# Green collaborative robot arm for bin picking

**Who it is for**
- Small and mid-sized factories that buy from our catalogue through local integrators.
- They empty bins of loose parts by hand, and have no room for a fence round a robot.

**What it is**
- A floor-standing six-axis arm in our green, safe to work beside, with a tool that finds and picks loose parts from a bin.

**Targets**
- Payload: 15 kg at the tool flange, tool included. The load's centre lies up to 100 mm ahead of the flange and 50 mm off its axis.
- Reach: 1441 mm from the vertical axis to the wrist centre.
- Turn about the vertical axis: at least 300 degrees.
- Wrist speed: 1500 mm/s when nobody is near.
- Returns to a taught point within 0.1 mm.
- Stops when a person is pressed with 150 N by any moving part.
- Picks parts of up to 0.5 kg from bins 400 mm deep, with only a slim part of the tool inside the bin.
- No supply line may hang into the bin.

**Must fit**
- Floor or carrier: four M16 bolts on a 276 mm square.
- Tool flange: ISO 9409-1-50-4-M6.
- Our controller cabinet: 200 V servo outputs for six axes, low-voltage supplies, Ethernet and air at 5 bar.
- Stand within 450 mm square; no more than 300 kg complete.

**Environment and standards**
- Indoor factory, dust and splashes: IP54, and IP67 at the wrist.
- ISO 10218-1.

**Volume and cost**
- 400 a year.
- A middle-priced product: cost matters, but after safety and uptime.

**How we make things**
- We machine, weld, paint and assemble. Regular suppliers cast, forge, extrude, press and cut metal, mould, form and print plastics, mould rubber, cut gears, heat-treat and fit circuit boards.

## Design

## What the load asks of each joint

I number the axes J1 (vertical) to J6 (tool flange). The worst static case is the arm stretched out level, with 15 kg centred 100 mm ahead of the flange. I estimate the upper arm at 17 kg, elbow 17, forearm 16 and wrist 3.

- **J2, shoulder:** load 15 × 9.81 × 1.54 m = 227 N m. Arm (17 × 0.32 + 17 × 0.80 + 16 × 1.11 + 3 × 1.40) × 9.81 = 402 N m.
- **J3, elbow:** load 133 N m, arm 123 N m.
- **J1** carries no weight on a level floor. It must swing about 84 kg m²; 490 N m brings the wrist to 1500 mm/s in 84 × 1.04 / 490 = 0.18 s.

## Four choices that set the layout

| Choice | Taken | Alternative | Why it loses |
|---|---|---|---|
| Feeling a touch | One six-axis force sensor under the whole arm | Torque sensors in the joints | 150 N on the upper arm, 100 mm above J2, gives J2 15 N m, against drive peaks of 1900. The floor sensor sees 150 × 0.66 m = 99 N m |
| Upper arm | One hollow link, on the right | A fork | A second cheek adds weight at J2 and takes the side where the motors sit |
| Wrist motors | In the forearm, with shafts to the wrist | At the wrist | Two motors of 1.6 kg, 0.33 m further out, add 10 N m at J3, which has 14 to spare |
| Picking | Suction lance | Two-finger gripper | A finger needs room between the part and the bin's wall |

## A sensor that nothing may bypass

The sensor body is one piece. Four windows leave four columns of about 160 mm², some 105 mm from the centre. J2's peak of 1900 N m loads two opposite columns with 1900 / 0.21 = 9 kN, or about 56 MPa direct stress. Eight gauge rosettes, two on each column, make two measuring channels.

The lower skirt stands on the floor plate and the upper shroud on the robot, with 2 mm between them. The cabinet's cables are clamped on the floor side, so that a tug on them is not read as a touch.

## Drives against loads

| Axis | Static need, N m | Motor × ratio × efficiency, N m | Rated, N m |
|---|---|---|---|
| J1 | none | 4.8 × 132 × 0.8 = 507 | 490 |
| J2 | 629 | 7.2 × 141 × 0.8 = 812 | 780 |
| J3 | 256 | 2.4 × 141 × 0.8 = 271 | 270 |
| J4 | 32 | 1.05 × 90 × 0.48 = 45 | 40 |
| J5 | 33, with 6 from J6's bevel gears | 1.05 × 78 × 0.48 = 39 | 35 |
| J6 | 7 | 1.05 × 63 × 0.48 = 32 | 22, to spare its bevel gears |

J1 to J3 use bought cycloidal reducers with their own main bearings. J1's is hollow, with a spur stage above it, so that the cables rise through the middle. J4 to J6 need a right-angle turn in little room, so I take high-ratio hypoid sets and accept their poor efficiency. The 1.05 N m is the motor's 1.2 less an allowance for drag.

## Carrying the arm from one side

At its waist the upper arm is a box of about 105 × 71 mm with 7 mm walls. Even J2's full peak gives 1900 N m / 48 cm³ = about 40 MPa there. Twelve M10 screws on a 100 mm circle clamp it to the J2 reducer through a steel ring. At 47 kN each and a friction of 0.12 they hold 3.4 kN m, so the locating pin carries no torque.

The J4 shaft runs in two angular contact bearings 88 mm apart. Forearm and load put about 142 N m on them: 142 / 0.088 = 1.6 kN at the rear and 2 kN at the front, against a rating of 14 kN. The wrist hangs on one side of its beam, so J5 gets a crossed-roller ring, which takes moments. The beam leaves the other side free for the tool's conduit.

J1 to J3 have buffered stops beyond their software limits. The drives' peaks put 1200 / 0.137 = 8.8 kN on J1's stop and 1900 / 0.122 = 15.6 kN on J2's, which is why base and turret are ductile iron.

## Reaching into the bin

A 25 mm tube steps down to 18 mm and ends in a 20 mm bellows cup. The camera sits beside the tube's root and stays above the bin. Conduit, vacuum hose and camera cable pass through the hollow flange to a rotary union, so J6 twists nothing.

## Pieces and how they are made

At 400 a year I keep tooling cheap: sand patterns for the castings, and vacuum forming for the large shroud.

| Pieces | Material | Process | What it asks of the shape |
|---|---|---|---|
| Base, turret | Ductile iron | Sand-cast, milled | Draft, stock on machined faces |
| Upper arm, elbow, forearm, wrist beam and housing | Aluminium A356 | Sand-cast, all but the wrist housing round cores, milled | Openings that hold the cores |
| Sensor body | 42CrMo4 | Cast, milled, tempered, ground | Window corners that a cutter can reach |
| Shafts, hubs, tool flange | 42CrMo4 | Turned, ground | Bearing seats in steps |
| Spur gears | 16MnCr5 | Hobbed, case-hardened | Room for the hob |
| Floor and adapter plates | S235 | Flame-cut, milled | Flat outlines |
| Skirts, panel, stays | DC01, S235, S355 | Laser-cut, most of them bent | One thickness each |
| Equipment box, flat covers | Aluminium 5052-H32 | Laser-cut, box folded | Open corners |
| Tool pieces, caps, motor plate | Aluminium 6061-T6, 6063-T6 | Milled, turned, sawn | Stock sections |
| Shroud halves | ABS | Vacuum-formed | Draft, an even 3 mm sheet |
| Turret covers, motor hoods | PC-ABS V0 | Injection-moulded | Open on one side |
| J4 cable liner | PA6 | Injection-moulded | A core from each end |
| Conduit guide; conduit bush | PA12; acetal | Powder-printed; turned | None; round |
| Circuit boards | FR4 | Bought fitted | Mounting holes |

Motors with brakes and encoders, reducers, hypoid and bevel gears, bearings, seals, camera, ejector and rotary union are bought.

## Cables that turn with the joints

Through J1 the wires lie loose over 366 mm, so 170 degrees each way twists them by 465 degrees a metre. Through J4 it is 190 degrees over 452 mm, or 420 a metre. Torsion-rated robot cable is usually sold for 360 at most, so the free lengths must grow to about 470 and 530 mm, or the cable's maker must rate it for this twist. A liner keeps them off the steel shaft there. Between shoulder and elbow the harness runs outside in closed conduit, clamped to the arm's back.

## Building and servicing it

1. Sensor: gauges, board, boot and lid, on the floor plate; then the adapter plate.
2. Base, J1 reducer and turret as one unit; J1 motor.
3. J2 drive, upper arm, elbow with the J3 and J4 drives.
4. Forearm and wrist, with their gears shimmed.
5. Equipment box, harness, then the J5 and J6 motors.
6. Tool, hoods, covers, skirt and shroud.

With skirt and shroud off, the rear connector panel draws out 100 mm with its leads connected, which reaches the encoder board. The battery box sits on the panel's outside. Gear rooms have screw plugs for grease.

## Check against the brief

| Target | Verdict |
|---|---|
| 15 kg, centre as stated | Drives: not shown. On estimated masses J3 needs 256 of 270 N m and J5 33 of 35; the pieces must be weighed, and a stronger motor or higher ratio fitted if they come out heavier. Wrist bearings and bolted joints: to be tested |
| Reach 1441 mm | Met: 75 + 640 + √(195² + 700²) = 1441.7 |
| Turn 300 degrees | Met: 340 |
| 1500 mm/s | Met at full reach: J2 alone gives 2.4 m/s, J1 3.0. Close to the J1 axis: to be tested |
| 0.1 mm return | To be tested |
| Stop at 150 N | Missed where two links close on a hand, which the sensor cannot feel; elsewhere to be tested |
| Parts of 0.5 kg | To be tested; 0.8 bar on the 20 mm cup gives at most 25 N, against 4.9 N of weight |
| Bin 400 mm deep | Met: 473 mm from lens to cup |
| No line in the bin | Met: the nearest, the vacuum hose, ends more than 580 mm from the cup's lip |
| Floor bolts, flange, cabinet | Bolts and flange met: four M16 holes on a 276 mm square; four M6 on a 50 mm circle, with a 31.5 mm pilot. Cabinet: its plugs, currents and low voltages have yet to be matched with the arm's |
| Stand 450 mm square | Met: about 400 × 400, over the cable clips at the back |
| 300 kg | Met: 260 |
| IP54, IP67; ISO 10218-1 | To be tested |
| Middle price at 400 a year | Not costed |

Weak spots, accepted where no change or test is named:

- A 150 N push straight down the J1 axis strains the columns by only about one millionth. Of all pushes from outside, this is the sensor's hardest case. Columns thin enough to help would have no room for the rosettes, so I set the controller to look for a rise within seconds, in which the gauges hardly drift; a trial must show that the arm's own motion does not mask it.
- I estimate that the conduits bend tighter than usual practice at the far ends of J3 (33 mm radius against 81) and J5 (26 against 49). They need longer loops, still to be worked out, which will stand out further from the arm. Their life needs a test.
- I set the controller to bar the last 11 degrees of J3, where the forearm meets the upper arm, and the last 5 of J5, where the camera meets the forearm.
- A hand squeezed between two links pushes both apart equally, so the sensor below them feels nothing. The controller's safe limits must keep the gaps of ISO 13854 between links wherever the 1441 mm reach allows, and the stops of J2 and J3 need covers; the angles have to be worked out, and the arm will fold less far.
- At full reach the upper arm comes closer to the turret than those gaps allow. A pressure-sensitive edge must stop J2 there. Its place, its give against J2's stopping distance and its wires to the stop circuit have to be worked out.
- The 15 kg is the arm's rating; this small cup lifts far less.
- The equipment box is open below, so its contents rely on their own sealing. Ejector and plugs must be rated IP54 or better.

## Hands the floor sensor cannot protect yet

The model that follows still has the old joint limits, open stops and conduit loops, and no pressure-sensitive edge. Each of these holds up its release. So does the cables' twist in J1 and J4, until their free lengths grow or their maker rates them for it.

design.py (build123d, millimetres) builds the pieces and their assembly, and ends with product, the parts list, where each made piece names the folder of its shop programs. Its other words: bodies: what moves as one, the first standing still; joins: how the copies of a body hold; joints: a tree, each at 0 in the pose drawn; couples: gears, screws, belts and cables; order: each copy with the way it comes from, and how far; show: about six seconds of the product at work; stands: false if it is held, hung or bolted down; mounted: what a wall, door or bench holds; yearly: how many are made in a year; spec: the ratings, loads, sizes and flows of such a product; drives: what moves each axis; tools: tool points with their payload; harnesses: wires and cables with their ends, holds and runs, cut to length; tolerances: datums, sizes and fits that matter, by piece. Part 1 of 6:

FILE: design.py
"""Six-axis collaborative robot, 15 kg payload and 1441 mm reach, on its force sensor, with a bin-picking tool."""

from functools import cache
from math import acos, atan, atan2, cos, degrees, hypot, pi, radians, sin, sqrt, tan

from build123d import *


# ---------------------------------------------------------------- axes
# Each link has its own frame: x forward, y to the robot's left, z up.
SHOULDER_HEIGHT, SHOULDER_OUT = 648, 75
UPPER_ARM, ELBOW_RISE, FOREARM, HAND = 640, 195, 700, 75
HEADING = -62  # of the pedestal's front
POSE = {"J1": -142, "J2": 2, "J3": 29, "J4": 0, "J5": 23, "J6": 0}
# The axes' whole ranges. The controller's interference zones, which depend on several axes at once, are left out:
# forearm on upper arm beyond J3 -207 with J4 at 0 and, with this tool, camera on forearm beyond J5 -135
LIMITS = {"J1": (-170, 170), "J2": (-70, 110), "J3": (-218, 87), "J4": (-190, 190), "J5": (-140, 140), "J6": (-450, 450)}

PEDESTAL = Rot(0, 0, HEADING)
TURRET = PEDESTAL * Pos(0, 0, SHOULDER_HEIGHT) * Rot(0, 0, POSE["J1"])
ARM = TURRET * Pos(SHOULDER_OUT, 0, 0) * Rot(0, POSE["J2"], 0)
ELBOW = ARM * Pos(0, 0, UPPER_ARM) * Rot(0, POSE["J3"], 0)
FORE = ELBOW * Pos(0, 0, ELBOW_RISE) * Rot(POSE["J4"], 0, 0)
WRIST = FORE * Pos(FOREARM, 0, 0) * Rot(0, POSE["J5"], 0)
TOOL = WRIST * Rot(POSE["J6"], 0, 0)

# ---------------------------------------------------------------- shop standards
DRAFT = 2
LEAD = 0.5  # lead-in chamfer of seats and spigots
PLAY = 0.04  # comes off a spigot that slips into its seat
GRIP = 0.01  # interference of a bearing ring: k5 on shafts, N7 in housings
PITCH = {3: 0.5, 4: 0.7, 5: 0.8, 6: 1, 8: 1.25, 10: 1.5, 12: 1.75, 16: 2, 20: 2.5, 24: 3}
CLEARANCE = {3: 3.4, 4: 4.5, 5: 5.5, 6: 6.6, 8: 9, 10: 11, 12: 13.5, 16: 17.5}
COUNTERBORE = {3: 6.5, 4: 8, 5: 10, 6: 11, 8: 15, 10: 18, 12: 20, 16: 26}
CAP_HEAD = {3: (5.5, 2.5), 4: (7, 3), 5: (8.5, 4), 6: (10, 5), 8: (13, 6), 10: (16, 8), 12: (18, 10), 16: (24, 14)}  # ISO 4762: head, socket
BUTTON_HEAD = {3: (5.7, 1.65, 2), 4: (7.6, 2.2, 2.5), 5: (9.5, 2.75, 3), 6: (10.5, 3.3, 4)}  # ISO 7380: head, height, socket
NUT = {4: (7, 3.2)}  # ISO 4032: flats, height
KEYS = {9: (3, 1.4), 19: (6, 2.8), 24: (8, 3.3)}  # DIN 6885, by shaft: width, depth in the hub
STUD = {3: 4, 4: 8}  # length of a standoff's male thread
DIAMOND_LAND, DIAMOND_FLANK, DIAMOND_NOSE = 0.2, 30, 0.15  # a diamond pin's head: its two lands' width by diameter, its flats' angle, its lead-in by diameter
DIAMOND_GRIP = {3: 0.01, 8: 0.02, 10: 0.02}  # interference of its shank, p6, by diameter
O_CORD, O_DEPTH, O_WIDTH = 1.5, 1.2, 2  # static O-rings and their grooves: 20% squeeze, 74% fill
CAP_SPIGOT, CAP_RING_Z, CAP_PLAY = 5, -2, 0.16  # push-in caps
STOCK, ALLOWANCE = 3, 5  # left on cast faces that are machined, and on their gates
SHIM = 0.5  # of every hypoid and bevel gear; picked in steps of 0.02 to set tooth contact and backlash
HYPOID_DEPTH, HYPOID_PLAY = 1.5, 0.25  # working depth of the hypoid teeth, and the room at their roots
HYPOID_HEADS = {"J4": (16, 13), "J5": (14.8, 13.8), "J6": (12.5, 11.5)}  # the pinions over their teeth, at the ring's outer and inner edge
TAPERS = {"30202": (15, 35, 11.75, 11, 10), "30203": (17, 40, 13.25, 12, 11)}  # ISO 355: bore, outside, width, cone, cup

# ---------------------------------------------------------------- pedestal and force sensor
PLATE, PLATE_T, PLATE_CORNER, ANCHORS = 346, 28, 50, 276
SENSOR_FLATS, SENSOR_RING, SENSOR_STEP, SENSOR_FACE, SENSOR_MOUTH = 250, 220, 190, 156, 110
SENSOR_GAP, SENSOR_FLOOR, SENSOR_SHOULDER, SENSOR_HEIGHT = 6, 26, 84, 100
SENSOR_WINDOW, SENSOR_SILL, SENSOR_LINTEL = 136, 45, 74
FOOT_ANGLES, FOOT_BOLT, FOOT_TIP, FOOT_WIDTH, NECK_UNDER = (0, 135, 225), 158, 176, 40, 15
SENSOR_BOLTS, SENSOR_BOLT_COUNT = 134, 18
SENSOR_BOARD, SENSOR_BOARD_HOLES, BOARD_T, BOARD_LIFT = 104, 60, 1.6, 8
GAUGE, GAUGE_X = (14, 7, 3), 76.5  # with its sealing coat
SENSOR_LID, SENSOR_LID_Z, SENSOR_LID_T, SENSOR_LEAD, SENSOR_LEAD_HOLE = 116, 80, 1.5, (-38, 0), 16
BOOT_Z, BOOT_T, BAND, BANDS_Z = (35, 81), 1.5, (5, 0.6), (38, 75)
ADAPTER, ADAPTER_T, ADAPTER_CORNER, ADAPTER_HOLE, RECESS = 310, 32, 30, 108, 2
BASE_FOOT, BASE_FOOT_T, BASE_BOLTS, BASE_PINS = 304, 25, 256, 282
BASE_DOWEL, BASE_DOWEL_DEPTH = (10, 24), 14
BASE_Z = PLATE_T + SENSOR_HEIGHT - RECESS + ADAPTER_T
BASE_TOP, BASE_COLUMN, BASE_NECK, BASE_WALL, BASE_ROOF, BASE_SEATS = 432, 252, 230, 22, 24, 22
PANEL_X, PANEL_HALF, PANEL_Z, PANEL_T, PANEL_RIM = -122, 98, (184, 376), 5, 14
SOCKETS = {"power": (-54, 216, 40), "signal": (38, 216, 20), "sensor": (72, 202, 12), "camera": (72, 229, 12), "air": (-12, 204, 12)}  # across, height, hole
SOCKET_BACK, SOCKET_NOSE = 9, 25
LINK_BOARD, LINK_BOARD_HOLES, LINK_BOARD_Z = (110, 56), (100, 46), 302
BATTERY, BATTERY_Z, BATTERY_SCREWS = (136, 58, 30), 310, 150
BASE_CLIP_Z, BASE_CLIP_LEAN, LOOM_BRACKET_X, LOOM_BRACKET_WIDTH, LOOM_BRACKET_SCREWS = 176, 15, 84, 28, 14
PANEL_TRAVEL = 100  # every lead is long enough for the panel to be drawn out so far
J1_DRAIN, J1_DRAIN_Z = 31.5, 418

SHROUD, SHROUD_CORNER, SHROUD_WALL, SEAM = 380, 75, 3, 1
SHROUD_SEAM, SHROUD_TOP, SHROUD_NECK, SHROUD_SLOPE = 240, 529, 334, 15
SHROUD_LEAN, SHROUD_BAND, SHROUD_FACET, SHROUD_DRAFT = 8, 22, 2, 1.2  # draft of the halves, and the flat along their seam
SHROUD_SCREWS, SHROUD_SCREW_Z, SKIRT_SCREW_Z = 24, (268, 490), (70, 207)
BULGE = [(-100, 256, 70), (100, 256, 70), (146, 526, 85), (-146, 526, 85)]
BULGE_OUT, BULGE_LEAN = 208, 3
SKIRT, SKIRT_Z, SKIRT_T = (372, 378), 36, 1.5
BRACKET_WIDTH, BRACKET_T, POST_SCREW_X, STAY_SCREW_X = 40, 4, 165, 112
SKIRT_OPENING = (22, 104, 60)  # from, to and sill: room for the cabinet's plugs and a hand
CABLE_ANCHOR, CABLE_ANCHOR_Y, CABLE_ANCHOR_WIDTH, CABLE_ANCHOR_SCREWS = (180, 100), 40, 30, (160, 16)

# ---------------------------------------------------------------- drives
SERVOS = {  # flange, body length, pilot, bolt circle, screw, shaft, shaft length, terminal block (from the flange, height)
    "J1": (90, 141, 80, 100, 6, 19, 40, (64, 20)),
    "J2": (130, 140, 110, 145, 8, 24, 45, (22, 12)),
    "J3": (80, 128, 70, 90, 6, 19, 35, (72, 12)),
    "Wrist": (60, 118, 50, 70, 5, 9, 25, (40, 12))}
SERVO_PLUGS = {"power": ("M12 power 6", -7.5, 12, 9), "encoder": ("M8 6", 11, 8, 7)}  # IEC 61076-2, sealed: plug, place, thread, depth
SERVO_PILOT, SERVO_EAR, SERVO_BRAKE, SERVO_ENCODER, TERMINAL = 3, 8, 20, 16, 36
REDUCERS = {  # carrier, length, case, flange, flange from and to, case screws (circle, count, size), carrier screws, bore
    "J1": (166, 68, 182, 222, 24, 48, (204, 8, 8), (110, 9, 10), 66),
    "J2": (140, 74, 160, 189, 22, 46, (175, 16, 8), (100, 12, 10), 42),
    "J3": (118, 66, 136, 159, 20, 42, (148, 16, 6), (72, 9, 8), 34)}
J1_MODULE, J1_TEETH, J1_FACE, J1_MOTOR_ANGLE = 1.5, (28, 114), 10, 117
J1_HUB, J1_HUB_PILOT, J1_HUB_SCREWS, J1_HUB_TOP = 96, 64, 80, 76
J1_BEARING, J1_BEARING_Z, J1_FLOAT, J1_SEAL = (60, 78, 10), 88, 0.3, (50, 72, 8)  # the centre gear's second bearing, a 6812 that floats in the turret
CABLE_TUBE, CABLE_TUBE_BORE, CABLE_TUBE_RISE, TUBE_GRIP = 50, 42, 108, 0.08
WRIST_MODULE, WRIST_TEETH, WRIST_FACE, BACKLASH = 1, (20, 26), 10, 0.08
BEVEL_MODULE, BEVEL_TEETH, BEVEL_FACE, BEVEL_BACKLASH = 2, (28, 34), 8, 0.02  # 2 minutes of arc at the flange
CROSS_SHAFT, CROSS_SHAFT_Z, SPLINE = 17, (29, 102), (0.5, 32)  # involute spline: module, teeth
CROSS_BEARING, CROSS_BEARING_Z, NEEDLE_CUP, NEEDLE_GRIP, NEEDLE_RACE = (17, 35, 10), 40, (20, 26, 16), 0.03, 30.5
RATIOS = {"J1": 32.54, "J2": 141, "J3": 141, "J4": 90, "J5": 60, "J6": 40}  # of the bought stages
ROLLER_RING = (35, 95, 15)  # crossed-roller ring of J5 and J6
ROLLER_INNER, ROLLER_OUTER, WRIST_SEAL = 45, 83, (58, 72, 8)
STOP_MARGIN = 2  # the stops of J2 and J3 lie this many degrees beyond the controller's limits
STOP_PIN, STOP_PIN_LENGTH, STOP_PIN_DEPTH, STOP_BOSS = 20, 100, 58, 60  # the pin bends, and so takes an overrun, before its boss gives
BUFFERS = {"J1": (137, -55), "J2": (122, -15), "J3": (100, 190)}  # radius and angle on their links
BUFFER_TYRE = {"J1": (26, 19), "J2": (50, 36), "J3": (36, 30)}  # diameter, height
BUFFER_THREAD = {"J1": (20, 38), "J2": (24, 42), "J3": (20, 34)}
J2_LUG = [(0, 90, 0), (0, 134, 6), (22, 134, 12)]  # from the face that the buffer meets, and from the axis
J2_LUG_ROOT = [(6, 96, 0), (-40, 96, 0), (-40, 102, 0), (-1, 111, 16), (1, 128, 0), (6, 128, 0)]  # blends the lug into the barrel, beside the buffer's way
J2_CRADLE_Y, J2_CRADLE_FEET, J2_CRADLE_BORE = (-80, -17), (-44, 143), 197  # the cradle carries both lugs down to the deck
J1_BUFFER_BOSS = [(88, -52, 4), (160, -26, 24), (160, 26, 24), (88, 52, 4)]
HUB_RING_T, HUB_DOWEL, HUB_DOWEL_DEPTH = 3, (8, 20), 12

# ---------------------------------------------------------------- turret
DISC, DECK, DISC_EDGE, TURRET_RING = 344, -108, 7, 228
J2_BARREL, J2_LAND, J2_MOTOR_FACE, MOTOR_PAD, GEAR_ROOM_TOP = 210, 184, 6, -104, -129
TURRET_WEB = [(-106, -22, 6), (60, -22), (60, 104), (-106, 104, 50)]
TURRET_CLIP, DECK_CLIP = (-72, -24, -74), (-104, -118, DECK)
COVER_WALL, COVER_OUT, COVER_EDGE = 3, 156, 26
COVER_RIM = [(-106, -103, 30), (181, -103, 92), (181, 105, 98), (-106, 105, 50)]
COVER_CROWN = [(-102, -92, 30), (155, -92, 42), (155, 90, 36), (-102, 90, 32)]
COVER_SEAM = [(-8, 130), (-8, -17), (72, -97), (72, -170)]
COVER_SCREWS = {"rear": [(-32, 25), (14, -67)], "front": [(14, -14)]}
COVER_TOP_SCREWS, COVER_EYE = {"rear": (-30, 22), "front": (24, 22)}, (-26, 62, 22)
COVER_BACK_SCREWS, COVER_DRAIN = [(66, 11), (87, -71)], (20, -38, 6)  # the drain: across, angle, diameter
COVER_STAY_HALF, COVER_STAY_SCREWS = 42, [(-30, 52), (-8, 52)]
BACK_STAY, BACK_STAY_SCREWS = (58, 95, -80, 34, 54), [(-82, 44), (-68, 44)]  # its leg from and to, its tip, its foot from and to
TURRET_HOLES_Y, TURRET_HOLES = -20, [(-22.5, 8), (-4.5, 5), (40.5, 5)]  # for the user's equipment: angle, thread
LIFTING_EYES, LIFTING_TOP, LIFTING_BOSS = [(-42, -12), (112, -16)], 105, 34  # upright seats for two DIN 580 M12 eye bolts, 340 kg each, before and behind the centre of mass

# ---------------------------------------------------------------- upper arm
ARM_SEAT, ARM_IN, ARM_PARTING, ARM_OUT, ARM_WALL, ARM_FLOOR = -84, -87, -114, -158, 7, 16
ARM_FOOT, ARM_HEAD, ARM_BACK, ARM_FRONT = 92, 72, 1350, 480  # radii of the two hubs and of the bowed edges
ARM_CAPS = {"J2": 122, "J3": 90}
ARM_CORE_HOLE = (-48, 497, 50)
ARM_BOSSES = [(-84, 446), (-92, 397), (-96, 250), (-94, 207)]
ARM_BLANK, ARM_HOLES, CAP_BOSS = (-76, 107), [(-65, 121), (-74, 90)], 54
ARM_CLIPS, ARM_EARTH = [(-128, 216), (-108, 524)], (0, 17)
ARM_LUGS, ARM_LUG = (176, 266, 484, 574), (12, 11)  # either side of each clip: heights; width and reach
ARM_OUTLETS, ARM_OUTLET_Y, ARM_OUTLET_BOSS = {"J2": 75, "J3": 100}, -93, 22  # the reducers' old grease leaves at the hubs' rims, so many degrees from the top
ARM_RIM_HOLES, CAP_RECESS = {"J2": -110, "J3": 18}, (40, 12)  # the holes take the user's equipment

# ---------------------------------------------------------------- elbow
J3_BARREL, ELBOW_HOLES, ELBOW_HOLES_Y = 162, (-82, -101, -120), (-6, -16)  # the holes take the user's equipment
J4_BARREL, J4_FLAT, J4_REAR, J4_FRONT, J4_ROOM = 188, 81, 112, 228, 146
NECK = [(30, -74, 12), (112, -54, 60), (238, 40, 50), (220, 170, 12), (120, 170, 12), (112, 84, 40), (78, 56, 20), (78, -32, 10)]
NECK_HALF, ELBOW_WALL = 40, 7
NECK_ROOM = [(88, -46, 10), (110, -46, 24), (228, 43, 42), (224, 96, 12), (122, 96, 12), (118, 76, 20), (88, 50, 12)]
NECK_WINDOW = [(94, -39, 8), (110, -39, 16), (216, 40, 14), (216, 84, 10), (150, 84, 10), (94, 44, 8)]
NECK_HOLE, NECK_BLANK = (190, 52, 40), (210, 86)
CONDUIT_FLANGE, CONDUIT_FLANGE_T, CONDUIT_FLANGE_SCREWS = 60, 4, 50
J4_CAP, J4_CAP_PILOT, J4_CAP_SCREWS, J4_CAP_FRONT = 152, 124, 137, 248
J4_BEARING, J4_BEARINGS_X, J4_SHOULDER = (80, 100, 10), (135, 223), 94  # two 71816 angular contact bearings, back to back
J4_JOURNAL, J4_BORE = J4_BEARING[0] + GRIP, J4_BEARING[1] - 0.05  # k5, and P7, which still grips in aluminium at 65 deg C
J4_REAR_SEAL, J4_FRONT_SEAL = (70, 110, 8), (80, 110, 10)
J4_NUT, J4_NUT_PITCH, J4_NUT_ROOM, J4_RELIEF = (75, 98, 13), 1.5, 104, (72.6, 3)  # the nut preloads the pair with 600 N
J4_CIRCLIP, J4_CIRCLIP_GROOVE = (76.5, 91, 2.5), 2.65  # DIN 471 for an 80 shaft
LINER_WALL, LINER_PLAY, LINER_BARB, LINER_SLIT, LINER_WAIST, LINER_MOUTH = 2, 0.4, 0.6, 35, 215, (74, 82)  # the mouth's diameter and place
J4_SHAFT, J4_SHAFT_BORE, J4_SHAFT_MOUTH, J4_SHAFT_SCREWS, J4_GEAR_SEAT, J4_FLANGE_T, J4_GEAR_SCREWS = 86, 48, 58, 62, 210, 8, 102
J4_MOTOR_X, J4_OFFSET, J4_LEAN, J4_MOTOR_OUT = 190, 31, 30, 78
J4_CARTRIDGE, J4_CARTRIDGE_Z, J4_PINION_SHOULDER, J4_CUP_GAP, PINION_NUT = 80, (-15, 22), -17, 3, (17, 28, 5)
BUTTON_PAD, BUTTONS_X, BUTTONS_Y = 294, (148, 174), -28
HOOD_WALL, HOOD_EAR, J3_HOOD_OUT, J4_HOOD_OUT = 2.5, 4, 140, 158.5
J3_HOOD_RIM = [(-56, -52, 12), (75, -52, 12), (75, 52, 12), (-56, 52, 12)]
J3_HOOD_CROWN = [(-50, -47, 10), (54, -47, 10), (68, 47, 10), (-50, 47, 10)]
J3_HOOD_EARS, J4_HOOD_EARS, J4_HOOD_POSTS = [(-30, 60), (-30, -60), (34, 60)], [(129, 84)], [(176, 190), (208, 190)]
J4_HOOD_RIM = [(138, 7, 34), (228, 3, 28), (246, 80, 30), (246, 222, 26), (146, 226, 22)]
J4_HOOD_CROWN = [(146, 11, 30), (224, 7, 24), (242, 84, 26), (240, 206, 22), (158, 210, 18)]
BOX_X, BOX_Y, BOX_Z, BOX_T, BOX_LEDGE, LID_LIP = (-106, 92), (-78, 84), (120, 260), 1.5, 16, 14
BOX_WINDOW, BOX_POSTS, BOX_PASSAGE, EDGING = (-52, 44, 171, 205), 88, 80, 2
BOX_FRAME, CLINCH_HOLE = (40, 106), 4.2  # the frame's legs and height
TOOL_PLUGS, TOOL_PLUG_CLIPS, WALL_CLIP = (-20, 228), 110, (4, 19, 9)  # the plug pair's place, its clips' spacing; a clip's bore, foot and height
CATCH, CATCH_HOOK = (50, 16, 70), 10  # width, depth, height

# ---------------------------------------------------------------- forearm and wrist
FORE_REAR, DRUM_FRONT, FORE_FRONT, FORE_END_WALL = 250, 456, 530, 16
DRUM, FORE_SIDE, FORE_WALL, FORE_COVER_T, CONDUIT_BORE = 144, -109, 7, 3, 76
FORE_ROWS = [  # x, right, left, half height, corner radius on the right and on the left
    (254, -94, -2, 60, 26, 20), (274, -111, 2, 70, 14, 20), (302, -114, 6, 75, 10, 20), (370, -114, 6, 75, 10, 20), (436, -114, -4, 75, 10, 20),
    (470, -114, -36, 69, 11, 16), (502, -114, -49, 60, 14, 14), (533, -114, -52, 54, 18, 14)]
FORE_BORE, FORE_BAY, FORE_BAY_HALF, FORE_BAY_FLOOR = 46, (290, 451), 63.5, -38
DRUM_CLIP = (376, 40, -15.5)
FORE_COVER = [(278, -62, 8), (302, -70, 30), (442, -70, 60), (528, -46, 4), (528, 46, 4), (442, 70, 60), (302, 70, 30), (278, 62, 8)]
FORE_COVER_SCREWS = [(284, 54), (284, -54), (456, 58), (456, -58), (521, 35), (521, -35)]
MOTOR_PLATE_X, MOTOR_PLATE_T, MOTOR_PLATE_SCREWS = 426, 14, (-82, -62)
SHAFT_Y = {"J5": -89, "J6": -91}  # the J6 pinion lies further out, so that its shank and head pass 1.2 over the J5 ring's tooth tips
SHAFT_Z, WRIST_MOTOR_Z, SHAFT_PIN_X, SHAFT_SOCKET = 20, 32, 500, 16
GEAR_CASE_IN, GEAR_CASE_HALF, GEAR_CASE_FRONT, GEAR_CASE_WALL, GASKET, GEAR_SEAL = -48, 49, 466, 8, 0.5, (16, 24, 7)
GEAR_ROOM = [(-105.5, -44.5, 24), (-57, -44.5, 12), (-57, 44.5, 12), (-105.5, 44.5, 24)]
GEAR_CASE_SCREWS, GEAR_CASE_PINS = [(-103.5, 44), (-103.5, -44), (-53, 44), (-53, 0), (-53, -44)], [(-52.5, 22), (-52.5, -22)]
GEAR_CASE_DOWEL, GEAR_CASE_DOWEL_DEPTH = (3, 10), 5
PINION_BEARING, PINION_SPAN, PINION_SEAL, SLEEVE_RING_X = TAPERS["30202"], (552, 637.5), (12, 24, 7), 544  # the span is over both cups
CAGE_ROOM = (30, 3)  # the abutment's bore and its depth behind each 30202 cup
BEAM_SCREWS, BEAM_PINS = [(-72, 37), (-72, -37), (-103, 0), (-67, 0)], [(-64, 20), (-64, -20)]
BEAM_PIN_POSITION = 0.02  # the zone of each dowel hole, in beam and forearm
BEAM_IN, BEAM_PARTING, BEAM_OUT, BEAM_HALF, BEAM_END, BEAM_FACE, BEAM_CORE = -52, -82, -113, 54, 116, -107, 29
WRIST_CAP_SEAT, WRIST_CAP_SCREWS, WRIST_CAP_T, J5_BEARING_Y = 97, 105, 8, -61
J5_HUB, J5_HUB_FACE, J5_HUB_T, J5_HUB_PILOT, J5_HUB_SCREWS, J5_HUB_END = 84, -42, 8, 62, 73, -80
WRIST_HUB, WRIST_HUB_BACK, WRIST_RING, WRIST_BACK, J6_BEARING_X = 88, -19, 101, 11, 46
J5_HUB_SPIGOT, WRIST_FACE_X, BEVEL_SCREWS_X = 5, 9, 33
FLANGE, FLANGE_LAND, FLANGE_SCREWS, FLANGE_PILOT, FLANGE_BORE = 63, 7, 50, 31.5, 26  # ISO 9409-1-50-4-M6
J6_SEAL, CARRIER_T, CARRIER_FLOOR = (60, 70, 5), 7.5, 2.5  # all that stands still stays 6.5 behind the tool's face

# ---------------------------------------------------------------- picking tool, from the wrist centre
TOOL_BODY, TOOL_WALL, TOOL_CORNER, TOOL_X, TOOL_PLATE_T = 100, 3, 14, (73, 268), 12
TOOL_SHOULDER_T, TOOL_SCREWS = 3, (60, 50)  # the screws' spacing at the plate and at the collar
COLLAR = [(-52, -52, 14), (52, -52, 6), (80, -64, 6), (80, 34, 6), (56, 52, 6), (-52, 52, 14)]
COLLAR_T, BLOCK, BLOCK_T, BLOCK_SCREWS = 26, (-36, 42, -44, 54, 6), 50, [(-22, -28), (26, -28), (-22, 12), (26, 12)]
LANCE_Z, LANCE, LANCE_END, NOZZLE, NOZZLE_END, LANCE_GRIP, LANCE_WALL = 36, 25, 700, 18, 846, 30, 2
FERRULE_X = (408, 428)
CAMERA, CAMERA_X, CAMERA_Z, CAMERA_SCREWS_X, CAMERA_POST = 44, (262, 396), 124, (307, 331), 13
UNION, UNION_END, UNION_FLANGE, UNION_SCREWS, UNION_NECK, UNION_NECK_X, UNION_FLAT = 54, 150, (76, 4), 66, 20, (72, 104), 8.5
GUIDE, GUIDE_END, GUIDE_EAR, GUIDE_SCREWS = 25, 84, 3, [(27, 8), (27, -8)]

# ---------------------------------------------------------------- cable bundles at their clips
BUNDLES = {"base": 18, "arm": 23, "wrist": 9, "tool": 14, "cabinet": 23}

# ---------------------------------------------------------------- faces, patterns and plain features
WAYS = {"+X": ((1, 0, 0), (0, 1, 0)), "-X": ((-1, 0, 0), (0, -1, 0)), "+Y": ((0, 1, 0), (-1, 0, 0)),
        "-Y": ((0, -1, 0), (1, 0, 0)), "+Z": ((0, 0, 1), (1, 0, 0)), "-Z": ((0, 0, -1), (1, 0, 0))}


def facing(way, x=0, y=0, z=0):
    """The plane through a point that looks that way. On upright planes the second coordinate is the height."""
    return Plane((x, y, z), x_dir=WAYS[way][1], z_dir=WAYS[way][0])


def polar(r, angle):
    return r * cos(radians(angle)), r * sin(radians(angle))


def bolt_circle(d, count, start=0):
    return [polar(d / 2, start + 360 * k / count) for k in range(count)]


def corners(w, h=None):
    h = w if h is None else h
    return [(w / 2, h / 2), (-w / 2, h / 2), (-w / 2, -h / 2), (w / 2, -h / 2)]


def pair(spacing, v=0):
    return [(-spacing / 2, v), (spacing / 2, v)]


def oblong(u0, u1, v0, v1, r=0):
    return [(u0, v0, r), (u1, v0, r), (u1, v1, r), (u0, v1, r)]


def square(size, r=0):
    return oblong(-size / 2, size / 2, -size / 2, size / 2, r)


def inset(points, by):
    """An anticlockwise outline of (u, v, corner radius), moved inward."""
    moved = []
    for k, (u, v, r) in enumerate(points):
        a = (Vector(u, v) - Vector(points[k - 1][:2])).normalized()
        b = (Vector(points[(k + 1) % len(points)][:2]) - Vector(u, v)).normalized()
        shift = Vector(-a.Y - b.Y, a.X + b.X) * (by / (1 + a.dot(b)))
        moved.append((u + shift.X, v + shift.Y, r and max(r - by if a.cross(b).Z > 0 else r + by, 1)))
    return moved


def outline(points, plane=Plane.XY):
    """A sketch through corners (u, v) or (u, v, radius)."""
    with BuildSketch(mode=Mode.PRIVATE) as sketch:
        Polygon(*[p[:2] for p in points], align=None)
        for u, v, r in [p for p in points if len(p) > 2 and p[2]]:
            fillet(sketch.vertices().sort_by_distance((u, v, 0))[0], r)
    face = sketch.sketch.face()
    return plane * (face if face.normal_at().Z > 0 else -face)


def prism(plane, points, depth, mode=Mode.ADD):
    return extrude(outline(points, plane), depth, dir=plane.z_dir, mode=mode)


def spun(plane, steps, mode=Mode.ADD):
    """Revolves the half section (diameter, height) or (diameter, height, radius) about the plane's normal."""
    section = Plane(plane.origin, x_dir=plane.x_dir, z_dir=-plane.y_dir)
    return revolve(outline([(s[0] / 2, *s[1:]) for s in steps], section), Axis(plane.origin, plane.z_dir), mode=mode)


def tube(bore, d, h0, h1):
    return [(bore, h0), (d, h0), (d, h1), (bore, h1)]


def drafted(face, up, down, r_up=0, r_down=0, draft=DRAFT):
    """A cast body that grows both ways from its outline in the parting, with draft and rounded far edges."""
    normal = face.normal_at()
    with BuildPart(mode=Mode.PRIVATE) as body:
        for side, height, r in ((1, up, r_up), (-1, down, r_down)):
            if height:
                half = Solid.extrude(face, normal * side * height)
                flanks = [f for f in half.faces() if abs(f.normal_at().dot(normal)) < 0.5]
                half = half.draft(flanks, Plane(face.center(), z_dir=normal * side), draft)
                add(half.fillet(r, half.faces().sort_by(Axis((0, 0, 0), normal * side))[-1].edges()) if r else half)
    return body.part


def barrel(plane, steps):
    """A round cast body that lies in the parting; the plane's y is the draw, along which both ends have draft."""
    low, high, lean = steps[0][1], steps[-1][1], 120 * tan(radians(1.2))
    with BuildPart(mode=Mode.PRIVATE) as body:
        spun(plane, [(0, low), *steps, (0, high)])
        side = Plane(plane.origin, x_dir=plane.y_dir, z_dir=plane.x_dir).offset(-120)
        prism(side, [(0, low + 0.1), (120, low + lean), (120, high - lean), (0, high - 0.1), (-120, high - lean), (-120, low + lean)], 240, Mode.INTERSECT)
    return body.part


def cup(sections, r):
    """A hood's solid shape: lofted from its rim to its crown, whose edge is rounded."""
    with BuildPart(mode=Mode.PRIVATE) as body:
        loft(sections, ruled=True)
        fillet(body.faces().sort_by_distance(sections[-1].center())[0].edges(), r)
    return body.part


def folded(plane, path, t, width, r=None):
    """A bent strip. Its outer face follows the path, turning left; the strip lies evenly about the plane."""
    outer = [(*p[:2], 0 if k in (0, len(path) - 1) else (p[2] if len(p) > 2 else r or t) + t) for k, p in enumerate(path)]
    ends = [Vector(a[:2]) + (Vector(b[:2]) - Vector(a[:2])).normalized().rotate(Axis.Z, turn) * t
            for a, b, turn in ((path[0], path[1], 90), (path[-1], path[-2], -90))]
    inner = [(ends[0].X, ends[0].Y), *inset([*outer, (1e4, 1e4, 0)], t)[1:-2], (ends[1].X, ends[1].Y)]
    return prism(plane.offset(-width / 2), outer + inner[::-1], width)


def tray(plane, length, width, height, t):
    """Sheet folded up on all four sides, with open corners."""
    gap = 2 * t + 1
    for turn, span, across in ((0, length, width), (90, width, length)):
        side = Plane(plane.location * Rot(0, 0, turn) * Plane.XZ.location)
        folded(side, [(-span / 2, height), (-span / 2, 0), (span / 2, 0), (span / 2, height)], t, across - 2 * gap)


# ---------------------------------------------------------------- machined features
# Each one cuts the piece in hand and enters itself in the machining table, from which the programs are written.
MACHINING = []
POINT = tan(radians(20)) / 2  # height of a 140 degree drill point, by its diameter
TWIST_POINT = 0.3  # the same for a long 118 degree twist drill


def sunk(plane, spots, steps):
    with BuildPart(mode=Mode.PRIVATE) as cutter:
        spun(Plane.XY, steps)
    add([plane * Pos(*spot) * cutter.solid() for spot in spots], mode=Mode.SUBTRACT)


def drilled(plane, spots, d, depth, blind=False):
    MACHINING.append(dict(kind="drill", plane=plane, spots=spots, d=d, depth=depth, blind=blind))
    sunk(plane, spots, [(0, 0), (d, 0), (d, -depth), (0, -depth - POINT * d)])


def reamed(plane, spots, d, depth):
    MACHINING.append(dict(kind="ream", plane=plane, spots=spots, d=d, depth=depth))
    sunk(plane, spots, [(0, 0), (d, 0), (d, -depth), (d - 0.2, -depth), (d - 0.2, -depth - 1), (0, -depth - 1 - POINT * (d - 0.2))])


def tapped(plane, spots, m, depth, drill=None, pitch=None, point=POINT):
    pitch = pitch or PITCH[m]
    core, drill = m - pitch, drill or depth + 3 * pitch
    MACHINING.append(dict(kind="tap", plane=plane, spots=spots, d=m, pitch=pitch, depth=depth, drill=drill))
    sunk(plane, spots, [(0, 0), (m, 0), (m, -depth), (core, -depth), (core, -drill), (0, -drill - point * core)])


def counterbored(plane, spots, m, depth, sink):
    bored(plane, COUNTERBORE[m], sink, spots)
    drilled(plane.offset(-sink), spots, CLEARANCE[m], depth - sink)


def bored(plane, d, depth, spots=((0, 0),), cored=0, seat=False, lead_in=True):
    """A flat-bottomed bore; a seat is finished to H7 and has a lead-in."""
    MACHINING.append(dict(kind="bore", plane=plane, spots=spots, d=d, depth=depth, cored=cored, seat=seat, lead_in=seat and lead_in))
    mouth = [(d + 2 * LEAD, 0), (d, -LEAD)] if seat and lead_in else [(d, 0)]
    sunk(plane, spots, [(0, 0), *mouth, (d, -depth), (0, -depth)])


def spot_faced(plane, d, stock, spots=((0, 0),), cored=0):
    bored(plane.offset(stock), d, stock, spots, cored)


def back_faced(plane, d, stock):
    """Faces the far side of a wall, with a disc cutter that passes through the wall's bore."""
    MACHINING.append(dict(kind="back", plane=plane, spots=[(0, 0)], d=d))
    sunk(plane, [(0, 0)], tube(0, d, -stock - 1, 0))


def sealed_seat(plane, d, depth, **words):
    """A seat with a recess at its mouth, in which the flange of what it takes squeezes an O-ring."""
    bored(plane, d + 2 * O_WIDTH, O_DEPTH, cored=words.get("cored", 0))
    bored(plane.offset(-O_DEPTH), d, depth - O_DEPTH, seat=True, **words)


def spigot(plane, d, height, boss):
    MACHINING.append(dict(kind="contour", plane=plane, shape=Sketch([Face(Wire.make_circle(d / 2))]), depth=height, stock=(boss - d) / 2, cutter=20))
    sunk(plane, [(0, 0)], tube(d, boss, -height, 0))


def pocket(plane, points, depth):
    MACHINING.append(dict(kind="pocket", plane=plane, points=points, depth=depth))
    prism(plane.offset(-depth), points, depth, Mode.SUBTRACT)


def faced(plane, stock=ALLOWANCE):
    """Takes off all that stands above the plane."""
    MACHINING.append(dict(kind="face", plane=plane, stock=stock))
    split(bisect_by=plane, keep=Keep.BOTTOM)


def buffer_thread(plane, spot, axis):
    m, length = BUFFER_THREAD[axis]
    tapped(plane, [spot], m, length + 2 * PITCH[m])


def grease_port(plane, spots, depth):
    tapped(plane, spots, 8, 9, max(depth, 12), pitch=1)


def turned(start, outside, inside=(), edge=LEAD):
    """A lathe piece about z. Outside and inside are stages (diameter, to height) from start; outer corners are chamfered."""
    def flank(stages):
        heights = [start, *(h for _, h in stages)]
        return [Vector(d / 2, h) for k, (d, _) in enumerate(stages) for h in heights[k:k + 2]]

    ring, section = flank(outside) + flank(inside or [(0, outside[-1][1])])[::-1], []
    for k, p in enumerate(ring):
        before, after = p - ring[k - 1], ring[(k + 1) % len(ring)] - p
        c = min(edge, before.length / 2.5, after.length / 2.5)
        section += [p - before.normalized() * c, p + after.normalized() * c] if c and p.X and before.cross(after).Z > 0 else [p]
    MACHINING.append(dict(kind="turn", section=[(2 * p.X, p.Y) for p in section]))
    spun(Plane.XY, MACHINING[-1]["section"])


def grooved(d, bottom, z0, z1):
    MACHINING.append(dict(kind="groove", d=d, bottom=bottom, span=(z0, z1)))
    spun(Plane.XY, tube(bottom, d + 1, z0, z1), Mode.SUBTRACT)


def threaded(d, pitch, z0, z1):
    MACHINING.append(dict(kind="thread", d=d, pitch=pitch, span=(z0, z1)))


def cap_groove(seat):
    """For the O-ring in the spigot of a cap, whose flange lies on z = 0."""
    grooved(seat, seat - 2 * O_DEPTH, CAP_RING_Z - O_WIDTH / 2, CAP_RING_Z + O_WIDTH / 2)


def keyway(shaft, z0, z1):
    width, depth = KEYS[shaft]
    MACHINING.append(dict(kind="broach", w=width, to=shaft / 2 + depth, span=(z0, z1)))
    prism(Plane.XY.offset(z0), oblong(0, shaft / 2 + depth, -width / 2, width / 2), z1 - z0, Mode.SUBTRACT)


def involute_flank(module, teeth, backlash):
    """Radius and half angle of a tooth, from the base or root circle to just past the tip."""
    pitch, pressure = module * teeth / 2, radians(20)
    base, roll = pitch * cos(pressure), lambda a: tan(a) - a
    low, high = max(base, pitch - 1.25 * module), pitch + 1.05 * module
    half = (pi * module / 2 - backlash) / (2 * pitch) + roll(pressure)
    return [(r, degrees(half - roll(acos(base / r)))) for r in (low, low + 0.45 * (high - low), high)]


def tooth_gaps(module, teeth, z0, z1, backlash):
    root, step = module * (teeth / 2 - 1.25), 360 / teeth
    flank = involute_flank(module, teeth, backlash)
    with BuildSketch(Plane.XY.offset(z0), mode=Mode.PRIVATE) as gap:
        with BuildLine():
            near, far = [polar(r, a) for r, a in flank], [polar(r, step - a) for r, a in flank]
            floor = [polar(root, flank[0][1]), polar(root, step - flank[0][1])] if flank[0][0] > root else []
            ThreePointArc(near)
            ThreePointArc(far)
            Polyline(near[0], *floor, far[0])
            Polyline(near[-1], polar(flank[-1][0] + module, step / 2), far[-1])
        make_face()
    cutter = Solid.extrude(gap.sketch.face(), (0, 0, z1 - z0))
    return [Rot(0, 0, k * step) * cutter for k in range(teeth)]


def hobbed(module, teeth, z0, z1, backlash=BACKLASH / 2):
    MACHINING.append(dict(kind="hob", module=module, teeth=teeth, span=(z0, z1), backlash=backlash))
    add(tooth_gaps(module, teeth, z0, z1, backlash), mode=Mode.SUBTRACT)


# ---------------------------------------------------------------- seats that several pieces share
REDUCER_Z = BASE_TOP - RECESS
J1_SEAT = REDUCER_Z + REDUCERS["J1"][5] - SHOULDER_HEIGHT
J1_BEARING_TOP = REDUCER_Z + J1_BEARING_Z + J1_BEARING[2] - SHOULDER_HEIGHT
J1_SEAL_TOP = J1_BEARING_TOP + 1 + J1_SEAL[2]
J2_SEAT, J3_SEAT = ARM_SEAT + REDUCERS["J2"][5], ARM_SEAT + REDUCERS["J3"][5]
J1_MOTOR = facing("+Z", *polar(J1_MODULE * sum(J1_TEETH) / 2, J1_MOTOR_ANGLE), MOTOR_PAD)
J1_FILL = facing("+Z", z=DECK - 1)
J2_MOTOR = facing("+Y", SHOULDER_OUT, J2_MOTOR_FACE)
J3_MOTOR = facing("+Y")
J4_SEAT = Plane(Pos(J4_MOTOR_X, 0, ELBOW_RISE) * Rot(J4_LEAN, 0, 0) * facing("-Z", 0, J4_OFFSET, -J4_MOTOR_OUT).location)
J4_MOTOR = J4_SEAT.offset(J4_CARTRIDGE_Z[1])
J4_CONES = (J4_PINION_SHOULDER + SHIM, J4_PINION_SHOULDER + SHIM + 2 * TAPERS["30203"][2] + J4_CUP_GAP)
J4_THREAD = (J4_BEARINGS_X[0] - J4_NUT[2] - 1, J4_BEARINGS_X[0] + 1)
J4_DOWEL, J5_DOWEL = [(0, J4_SHAFT_SCREWS / 2)], [(-J5_HUB_SCREWS / 2, 0)]
WRIST_CENTRES = WRIST_MODULE * sum(WRIST_TEETH) / 2
WRIST_SIDES = {"J5": 1, "J6": -1}
WRIST_MOTOR_Y = {axis: y + sqrt(WRIST_CENTRES**2 - (WRIST_MOTOR_Z - SHAFT_Z) ** 2) for axis, y in SHAFT_Y.items()}
SHAFTS = [(SHAFT_Y[axis], side * SHAFT_Z) for axis, side in WRIST_SIDES.items()]
PANEL = facing("-X", PANEL_X - PANEL_T)
PANEL_SCREWS = [(side * (PANEL_HALF - 7), z) for side in (-1, 1) for z in (PANEL_Z[0] + 8, sum(PANEL_Z) / 2, PANEL_Z[1] - 8)]
J1_STOP_PIN = polar(BUFFERS["J1"][0], BUFFERS["J1"][1] + 180)
FEET = [polar(FOOT_BOLT, a) for a in FOOT_ANGLES]
BASE_PIN_SPOTS = bolt_circle(BASE_PINS, 2, 90)
SENSOR_AT = Pos(0, 0, PLATE_T) * Rot(0, 0, 90)
FACET_X = SHROUD_NECK / 2 - SHROUD_FACET + (SHROUD_TOP - SHROUD_SCREW_Z[1]) * tan(radians(SHROUD_SLOPE))
FACET = facing("+X", FACET_X, 0, SHROUD_SCREW_Z[1]).rotated((0, -SHROUD_SLOPE, 0))
COVER_Y = J2_MOTOR_FACE + SEAM
COVER_SLOPE = degrees(atan((COVER_RIM[2][1] - COVER_CROWN[2][1]) / (COVER_OUT - COVER_Y)))
COVER_TOP = facing("+Z", 0, COVER_Y, COVER_RIM[2][1]).rotated((-COVER_SLOPE, 0, 0))
COVER_TAPER = (COVER_CROWN[0][0] - COVER_RIM[0][0]) / (COVER_OUT - COVER_Y)
COVER_BACK = facing("-X", COVER_RIM[0][0], COVER_Y).rotated((0, 0, -degrees(atan(COVER_TAPER))))
COVER_BACK_SPOTS = [(COVER_Y - y, z) for y, z in COVER_BACK_SCREWS]
ROLLER_INNER_SCREWS, ROLLER_OUTER_SCREWS = bolt_circle(ROLLER_INNER, 8, 22.5), bolt_circle(ROLLER_OUTER, 8, 22.5)
J6_SEAL_X = HAND - FLANGE_LAND - 0.5
HUB_SCREWS = [polar(J5_HUB_SCREWS / 2, side * a) for side in (1, -1) for a in (55, 105, 155)]
BUTTON_FACE = facing("+Z", sum(BUTTONS_X) / 2, BUTTONS_Y, BUTTON_PAD)
BOX_MID = (sum(BOX_X) / 2, sum(BOX_Y) / 2)
GREASE = {"J1": [(-70, -46)], "J2": [(0, 73), (0, -73)], "J3": [(0, 61), (0, -61)], "J4": [(162, ELBOW_RISE - 20), (196, ELBOW_RISE + 20)],
          "J5": [polar(39, 60), polar(39, -60)], "J6": [(-12, 26), (-12, -26)], "gear case": [(-68, 34), (-68, -34)]}


def flipped(spots):
    """The same spots, seen from the other side of an upright wall."""
    return [(-p[0], *p[1:]) for p in spots]


def behind(plane):
    """The like plane on the pedestal's far side."""
    return Plane(Rot(0, 0, 180) * plane.location)


def on_barrel(x, z, d, angle):
    """The plane that touches a barrel which lies along y, that far forward from its top."""
    return Plane(Pos(x, 0, z) * Rot(0, angle, 0) * Pos(0, 0, d / 2))


def case_screws(axis):
    d, count, _ = REDUCERS[axis][6]
    return bolt_circle(d, count, 180 / count if axis != "J1" else 0)


def carrier_screws(axis):
    return bolt_circle(*REDUCERS[axis][7][:2], 90 if axis != "J1" else 0)


def carrier_dowel(axis):
    d, count, _ = REDUCERS[axis][7]
    return [polar(d / 2, 90 + 180 / count)]


def servo_screws(size):
    return bolt_circle(SERVOS[size][3], 4, 45)


def servo_seat(plane, size, hole, depth, thread):
    sealed_seat(plane, SERVOS[size][2], SERVO_PILOT + 0.2)
    bored(plane.offset(-SERVO_PILOT - 0.2), hole, depth - SERVO_PILOT - 0.2)
    tapped(plane, servo_screws(size), SERVOS[size][4], thread)


def holed_ring(bore, d, t, spots, m):
    with BuildPart() as ring:
        spun(Plane.XY, tube(bore, d, 0, t))
        drilled(facing("+Z", z=t), spots, CLEARANCE[m], t)
    return ring.part


# ================================================================ pedestal
def make_fixing_plate():
    top = facing("+Z", z=PLATE_T)
    with BuildPart() as plate:
        prism(Plane.XY, square(PLATE, PLATE_CORNER), PLATE_T)
        counterbored(top, corners(ANCHORS), 16, PLATE_T, 8)
        tapped(facing("-Z"), [polar(FOOT_BOLT, -90 - a) for a in FOOT_ANGLES], 16, PLATE_T + 6)
        tapped(top, corners(2 * POST_SCREW_X, SHROUD_SCREWS), 4, 9)
        tapped(top, [(-CABLE_ANCHOR_SCREWS[0], u + v) for u, v in corners(2 * CABLE_ANCHOR_Y, CABLE_ANCHOR_SCREWS[1])], 4, 9)
    return plate.part


def sensor_plan():
    """Eight sides, three of which grow into feet."""
    points = []
    for angle in range(0, 360, 45):
        foot = [(SENSOR_FLATS / 2, -FOOT_WIDTH / 2, 11), (FOOT_TIP, -FOOT_WIDTH / 2, 14), (FOOT_TIP, FOOT_WIDTH / 2, 14), (SENSOR_FLATS / 2, FOOT_WIDTH / 2, 11)]
        for u, v, r in foot * (angle in FOOT_ANGLES) + [(SENSOR_FLATS / 2, SENSOR_FLATS / 2 * tan(pi / 8), 4)]:
            points.append((*tuple(Vector(u, v).rotate(Axis.Z, angle))[:2], r))
    return points

@cache
def sensor_casting():
    top = SENSOR_HEIGHT + STOCK
    with BuildPart(mode=Mode.PRIVATE) as casting:
        add(drafted(outline(sensor_plan(), facing("+Z", z=SENSOR_GAP)), SENSOR_FLOOR - SENSOR_GAP, 0))
        spun(Plane.XY, [(0, SENSOR_FLOOR - 1), (SENSOR_RING + 16, SENSOR_FLOOR - 1), (SENSOR_RING, SENSOR_FLOOR + 3, 6), (SENSOR_RING - 3, SENSOR_SHOULDER, 3), (SENSOR_STEP + 1, SENSOR_SHOULDER, 5),
                        (SENSOR_STEP, top), (SENSOR_MOUTH - 6, top), (SENSOR_MOUTH - 12, SENSOR_FLOOR + STOCK, 10), (0, SENSOR_FLOOR + STOCK)])
        for angle in FOOT_ANGLES:  # only the feet touch, round their bolts
            pad = oblong(FOOT_BOLT - 18, FOOT_TIP - 1, 1 - FOOT_WIDTH / 2, FOOT_WIDTH / 2 - 1, 13)
            add(drafted(outline(pad, facing("+Z", z=SENSOR_GAP).rotated((0, 0, angle))), 0, SENSOR_GAP + STOCK))
    return casting.part


def make_sensor_body():
    top, under = facing("+Z", z=SENSOR_HEIGHT), facing("-Z")
    with BuildPart() as body:
        add(sensor_casting())
        faced(top)
        spigot(top, SENSOR_FACE - 0.2, 3, SENSOR_STEP + 2)
        spot_faced(under, FOOT_WIDTH + 6, STOCK, FEET)
        for angle in FOOT_ANGLES:  # the thin necks
            pocket(under.rotated((0, 0, angle)), oblong(SENSOR_FLATS / 2 + 2, FOOT_BOLT - 15, -FOOT_WIDTH, FOOT_WIDTH, 6.5), NECK_UNDER)
        bored(top, SENSOR_LID, SENSOR_HEIGHT - SENSOR_LID_Z, cored=SENSOR_MOUTH - 12)
        bored(facing("+Z", z=SENSOR_LID_Z), SENSOR_MOUTH, SENSOR_LID_Z - SENSOR_SILL, cored=SENSOR_MOUTH - 12)
        spot_faced(facing("+Z", z=SENSOR_FLOOR), SENSOR_MOUTH, SENSOR_SILL - SENSOR_FLOOR)
        for angle in (0, 90, 180, 270):  # four windows leave four columns
            side = Plane(Rot(0, 0, angle) * facing("+X", SENSOR_RING / 2).location)
            pocket(side, oblong(-SENSOR_WINDOW / 2, SENSOR_WINDOW / 2, SENSOR_SILL, SENSOR_LINTEL, 10.5), 73)
        tapped(top, bolt_circle(SENSOR_BOLTS, SENSOR_BOLT_COUNT), 10, 17)
        drilled(facing("+Z", z=SENSOR_FLOOR), FEET, CLEARANCE[16], SENSOR_FLOOR + STOCK)
        tapped(facing("+Z", z=SENSOR_FLOOR), bolt_circle(SENSOR_BOARD_HOLES, 4, 45), 3, 8)
    return body.part


def make_sensor_lid():  # bedded in sealant over the board
    with BuildPart() as lid:
        spun(Plane.XY, tube(0, SENSOR_LID - 0.6, 0, SENSOR_LID_T))
        drilled(facing("+Z", z=SENSOR_LID_T), [SENSOR_LEAD], SENSOR_LEAD_HOLE, SENSOR_LID_T)
    return lid.part


def make_sensor_board():
    with BuildPart() as board:
        with BuildSketch():
            Circle(SENSOR_BOARD / 2)
            with Locations(bolt_circle(SENSOR_BOARD_HOLES, 4, 45)):
                Circle(1.6, mode=Mode.SUBTRACT)
        extrude(amount=BOARD_T)
    return board.part


def make_link_board():  # gathers the encoders and feeds them from the battery
    with BuildPart() as board:
        with BuildSketch():
            Rectangle(*LINK_BOARD)
            with Locations(corners(*LINK_BOARD_HOLES)):
                Circle(1.6, mode=Mode.SUBTRACT)
        extrude(amount=BOARD_T)
    return board.part


def make_adapter_plate():
    top = facing("+Z", z=ADAPTER_T)
    with BuildPart() as plate:
        prism(Plane.XY, square(ADAPTER, ADAPTER_CORNER), ADAPTER_T)
        bored(facing("-Z"), SENSOR_FACE, RECESS, seat=True)
        bored(top, ADAPTER_HOLE, ADAPTER_T - 1)
        counterbored(top, bolt_circle(SENSOR_BOLTS, SENSOR_BOLT_COUNT, 90), 10, ADAPTER_T - RECESS, 14)
        tapped(top, corners(BASE_BOLTS), 16, ADAPTER_T + 4)
        reamed(top, BASE_PIN_SPOTS, BASE_DOWEL[0], BASE_DOWEL_DEPTH)
        tapped(top, LOOM_SCREWS, 4, 9)
    return plate.part


BASE_PADS = [(facing("-X", PANEL_X), PANEL_HALF + 12), (facing("+X", PANEL_T - PANEL_X), 44)]


@cache
def base_casting():
    foot, top = facing("+Z", z=BASE_Z - STOCK), BASE_TOP + STOCK
    with BuildPart(mode=Mode.PRIVATE) as casting:
        add(drafted(outline(square(BASE_FOOT, 24), foot), BASE_FOOT_T + STOCK, 0, 3))
        spun(Plane.XY, [(0, BASE_Z), (BASE_COLUMN + 14, BASE_Z), (BASE_COLUMN + 14, BASE_Z + BASE_FOOT_T - 1), (BASE_COLUMN, BASE_Z + BASE_FOOT_T + 5, 10), (BASE_NECK, top, 4), (0, top)])
        for pad in (oblong(PANEL_X - 7, -40, -PANEL_HALF - 10, PANEL_HALF + 10, 8), oblong(90, PANEL_T - PANEL_X + 7, -32, 32, 8)):
            add(drafted(outline(pad, foot), top - foot.origin.Z, 0, 3, draft=1.2))
        spun(facing("+Z", *J1_STOP_PIN), [(0, BASE_Z), (STOP_BOSS + 11, BASE_Z), (STOP_BOSS, top - 1), (0, top - 1)])
        for face, half in BASE_PADS:  # cores form these two faces without draft
            prism(face, oblong(-half, half, BASE_Z + BASE_FOOT_T, top), 12, Mode.SUBTRACT)
    return casting.part


BASE_WINDOW = oblong(PANEL_RIM - PANEL_HALF, PANEL_HALF - PANEL_RIM, PANEL_Z[0] + 8, PANEL_Z[1] - 10, 10)


@cache
def base_core():
    with BuildPart(mode=Mode.PRIVATE) as core:
        spun(Plane.XY, [(0, BASE_Z - STOCK), (BASE_COLUMN - 2 * BASE_WALL, BASE_Z - STOCK), (BASE_NECK - 2 * BASE_WALL, BASE_TOP - BASE_ROOF - STOCK, 12), (0, BASE_TOP - BASE_ROOF - STOCK)])
        prism(facing("-X", -40), BASE_WINDOW, 100)
    return core.part


def make_base():
    top, under, ((back, _), (front, _)) = facing("+Z", z=BASE_TOP), facing("-Z", z=BASE_Z), BASE_PADS
    with BuildPart() as base:
        add(base_casting())
        add(base_core(), mode=Mode.SUBTRACT)
        faced(under)
        drilled(under, corners(BASE_BOLTS), CLEARANCE[16], BASE_FOOT_T)
        reamed(under, BASE_PIN_SPOTS, BASE_DOWEL[0], 12)
        spot_faced(facing("-Z", z=BASE_TOP - BASE_ROOF), BASE_SEATS, STOCK + 1, carrier_screws("J1"))
        faced(top)
        bored(top, REDUCERS["J1"][0], RECESS, seat=True)
        bored(top.offset(-RECESS), CABLE_TUBE, BASE_ROOF + STOCK - 1, seat=True)
        drilled(top.offset(-RECESS), carrier_screws("J1"), CLEARANCE[10], BASE_ROOF - RECESS)
        tapped(top, corners(2 * STAY_SCREW_X, SHROUD_SCREWS), 4, 9)
        reamed(top, [J1_STOP_PIN], STOP_PIN, STOP_PIN_DEPTH)
        tapped(back, PANEL_SCREWS, 4, 10)
        drilled(top.offset(-RECESS), [(-J1_DRAIN, 0)], 5, REDUCER_Z - J1_DRAIN_Z, blind=True)  # J1's old grease leaves under the reducer
        grease_port(back, [(0, J1_DRAIN_Z)], 3 - PANEL_X - J1_DRAIN)
        tapped(front, pair(SHROUD_SCREWS, SHROUD_SCREW_Z[0]), 4, 9)
    return base.part


CLIP_REACH = {d: d / 2 + 11 for d in BUNDLES.values()}  # from a P-clip's screw to its middle
BASE_CLIP = facing("-X", BUNDLES["base"] / 2 + 2, CLIP_REACH[BUNDLES["base"]], BASE_CLIP_Z).rotated((0, BASE_CLIP_LEAN, 0))
LOOM_SCREWS = [(LOOM_BRACKET_X, BASE_CLIP.origin.Y + u) for u, _ in pair(LOOM_BRACKET_SCREWS)]
BATTERY_LEADS, EARTH_STUDS = (62, BATTERY_Z), [(10, 200), (2, 226)]


def make_connector_panel():
    face = facing("+Z", z=PANEL_T)
    with BuildPart() as panel:
        prism(Plane.XY, oblong(-PANEL_HALF, PANEL_HALF, *PANEL_Z, 5), PANEL_T)
        for u, v, d in SOCKETS.values():
            drilled(face, [(u, v)], d + 0.4, PANEL_T)
        drilled(face, PANEL_SCREWS, CLEARANCE[4], PANEL_T)
        tapped(face, [(u, v + LINK_BOARD_Z) for u, v in corners(*LINK_BOARD_HOLES)], 3, PANEL_T + 2)
        drilled(face, [BATTERY_LEADS], 10, PANEL_T)
        tapped(face, pair(SHROUD_SCREWS, SHROUD_SCREW_Z[0]) + pair(BATTERY_SCREWS, BATTERY_Z) + EARTH_STUDS, 4, PANEL_T + 2)
    return panel.part


def make_loom_bracket():  # clamps the cables at the base's foot, so that its whole height takes J1's twist
    """It leans back, so that a driver reaches the clip's screw over the window's sill."""
    tip, knee = BASE_CLIP.origin + BASE_CLIP.y_dir * 8, BASE_CLIP.origin.X - (BASE_CLIP_Z - BASE_Z) * tan(radians(BASE_CLIP_LEAN))
    with BuildPart() as bracket:
        folded(facing("-Y", y=BASE_CLIP.origin.Y), [(tip.X, tip.Z), (knee, BASE_Z), (LOOM_BRACKET_X + 8, BASE_Z)], BRACKET_T, LOOM_BRACKET_WIDTH)
        drilled(facing("+Z", z=BASE_Z + BRACKET_T), LOOM_SCREWS, CLEARANCE[4], BRACKET_T)
        tapped(BASE_CLIP, [(0, 0)], 4, BRACKET_T + 2)
    return bracket.part


def make_cable_anchor():  # holds the cabinet's cables on the floor's side of the sensor
    (x, z), (screws_x, spacing) = CABLE_ANCHOR, CABLE_ANCHOR_SCREWS
    with BuildPart() as anchor:
        folded(facing("-Y"), [(screws_x - 10, PLATE_T), (x, PLATE_T), (x, z + 10)], BRACKET_T, CABLE_ANCHOR_WIDTH)
        drilled(facing("+Z", screws_x, 0, PLATE_T + BRACKET_T), bolt_circle(spacing, 2, 90), CLEARANCE[4], BRACKET_T)
        tapped(facing("+X", x), [(0, z)], 4, BRACKET_T + 2)
    return anchor.part


SHROUD_SEATS = (SHROUD_SCREWS / 2 + 4, BRACKET_WIDTH / 2)  # standoffs and stays bear that far from the seam


@cache
def shroud_body(wall=0):
    """The pedestal's upper part: a rounded square that a cone narrows to the turret, with a bulge on the right."""
    half, foot, past = SHROUD / 2, SHROUD_SEAM + SEAM, 3 * wall
    band = [(half + (SHROUD_SEATS[0] - abs(y)) * tan(radians(SHROUD_DRAFT)), y, 0) for y in (-SHROUD_BAND, 0, SHROUD_BAND)]
    side = [*band, (half - SHROUD_LEAN, half, SHROUD_CORNER), (SHROUD_LEAN - half, half, SHROUD_CORNER)]
    cone = lambda z: (SHROUD_NECK + 2 * (SHROUD_TOP - z) * tan(radians(SHROUD_SLOPE)) - 2 * wall / cos(radians(SHROUD_SLOPE)), z)
    with BuildPart(mode=Mode.PRIVATE) as bulge:
        add(drafted(outline(inset(BULGE, wall), facing("-Y", y=-70)), 150, 0, draft=3))
        split(bisect_by=facing("-Y", 0, wall - BULGE_OUT, SHROUD_TOP).rotated((BULGE_LEAN, 0, 0)), keep=Keep.BOTTOM)
        fillet(bulge.faces().sort_by(Axis.Y)[0].edges(), 8 - wall)
    with BuildPart(mode=Mode.PRIVATE) as body:
        prism(facing("+Z", z=foot - past), inset(side + [(-u, -v, r) for u, v, r in side], wall), SHROUD_TOP - foot + 2 * past)
        spun(Plane.XY, [(0, foot - 20), cone(foot - 20), cone(SHROUD_TOP + 20), (0, SHROUD_TOP + 20)], Mode.INTERSECT)
        for flat in (FACET, behind(FACET)):
            for way in (1, -1):
                split(bisect_by=Plane(flat.location * Pos(way * SHROUD_SEATS[1], 0, -wall) * Rot(0, way * SHROUD_DRAFT, 0)), keep=Keep.BOTTOM)
        add(bulge.part)
    return body.part
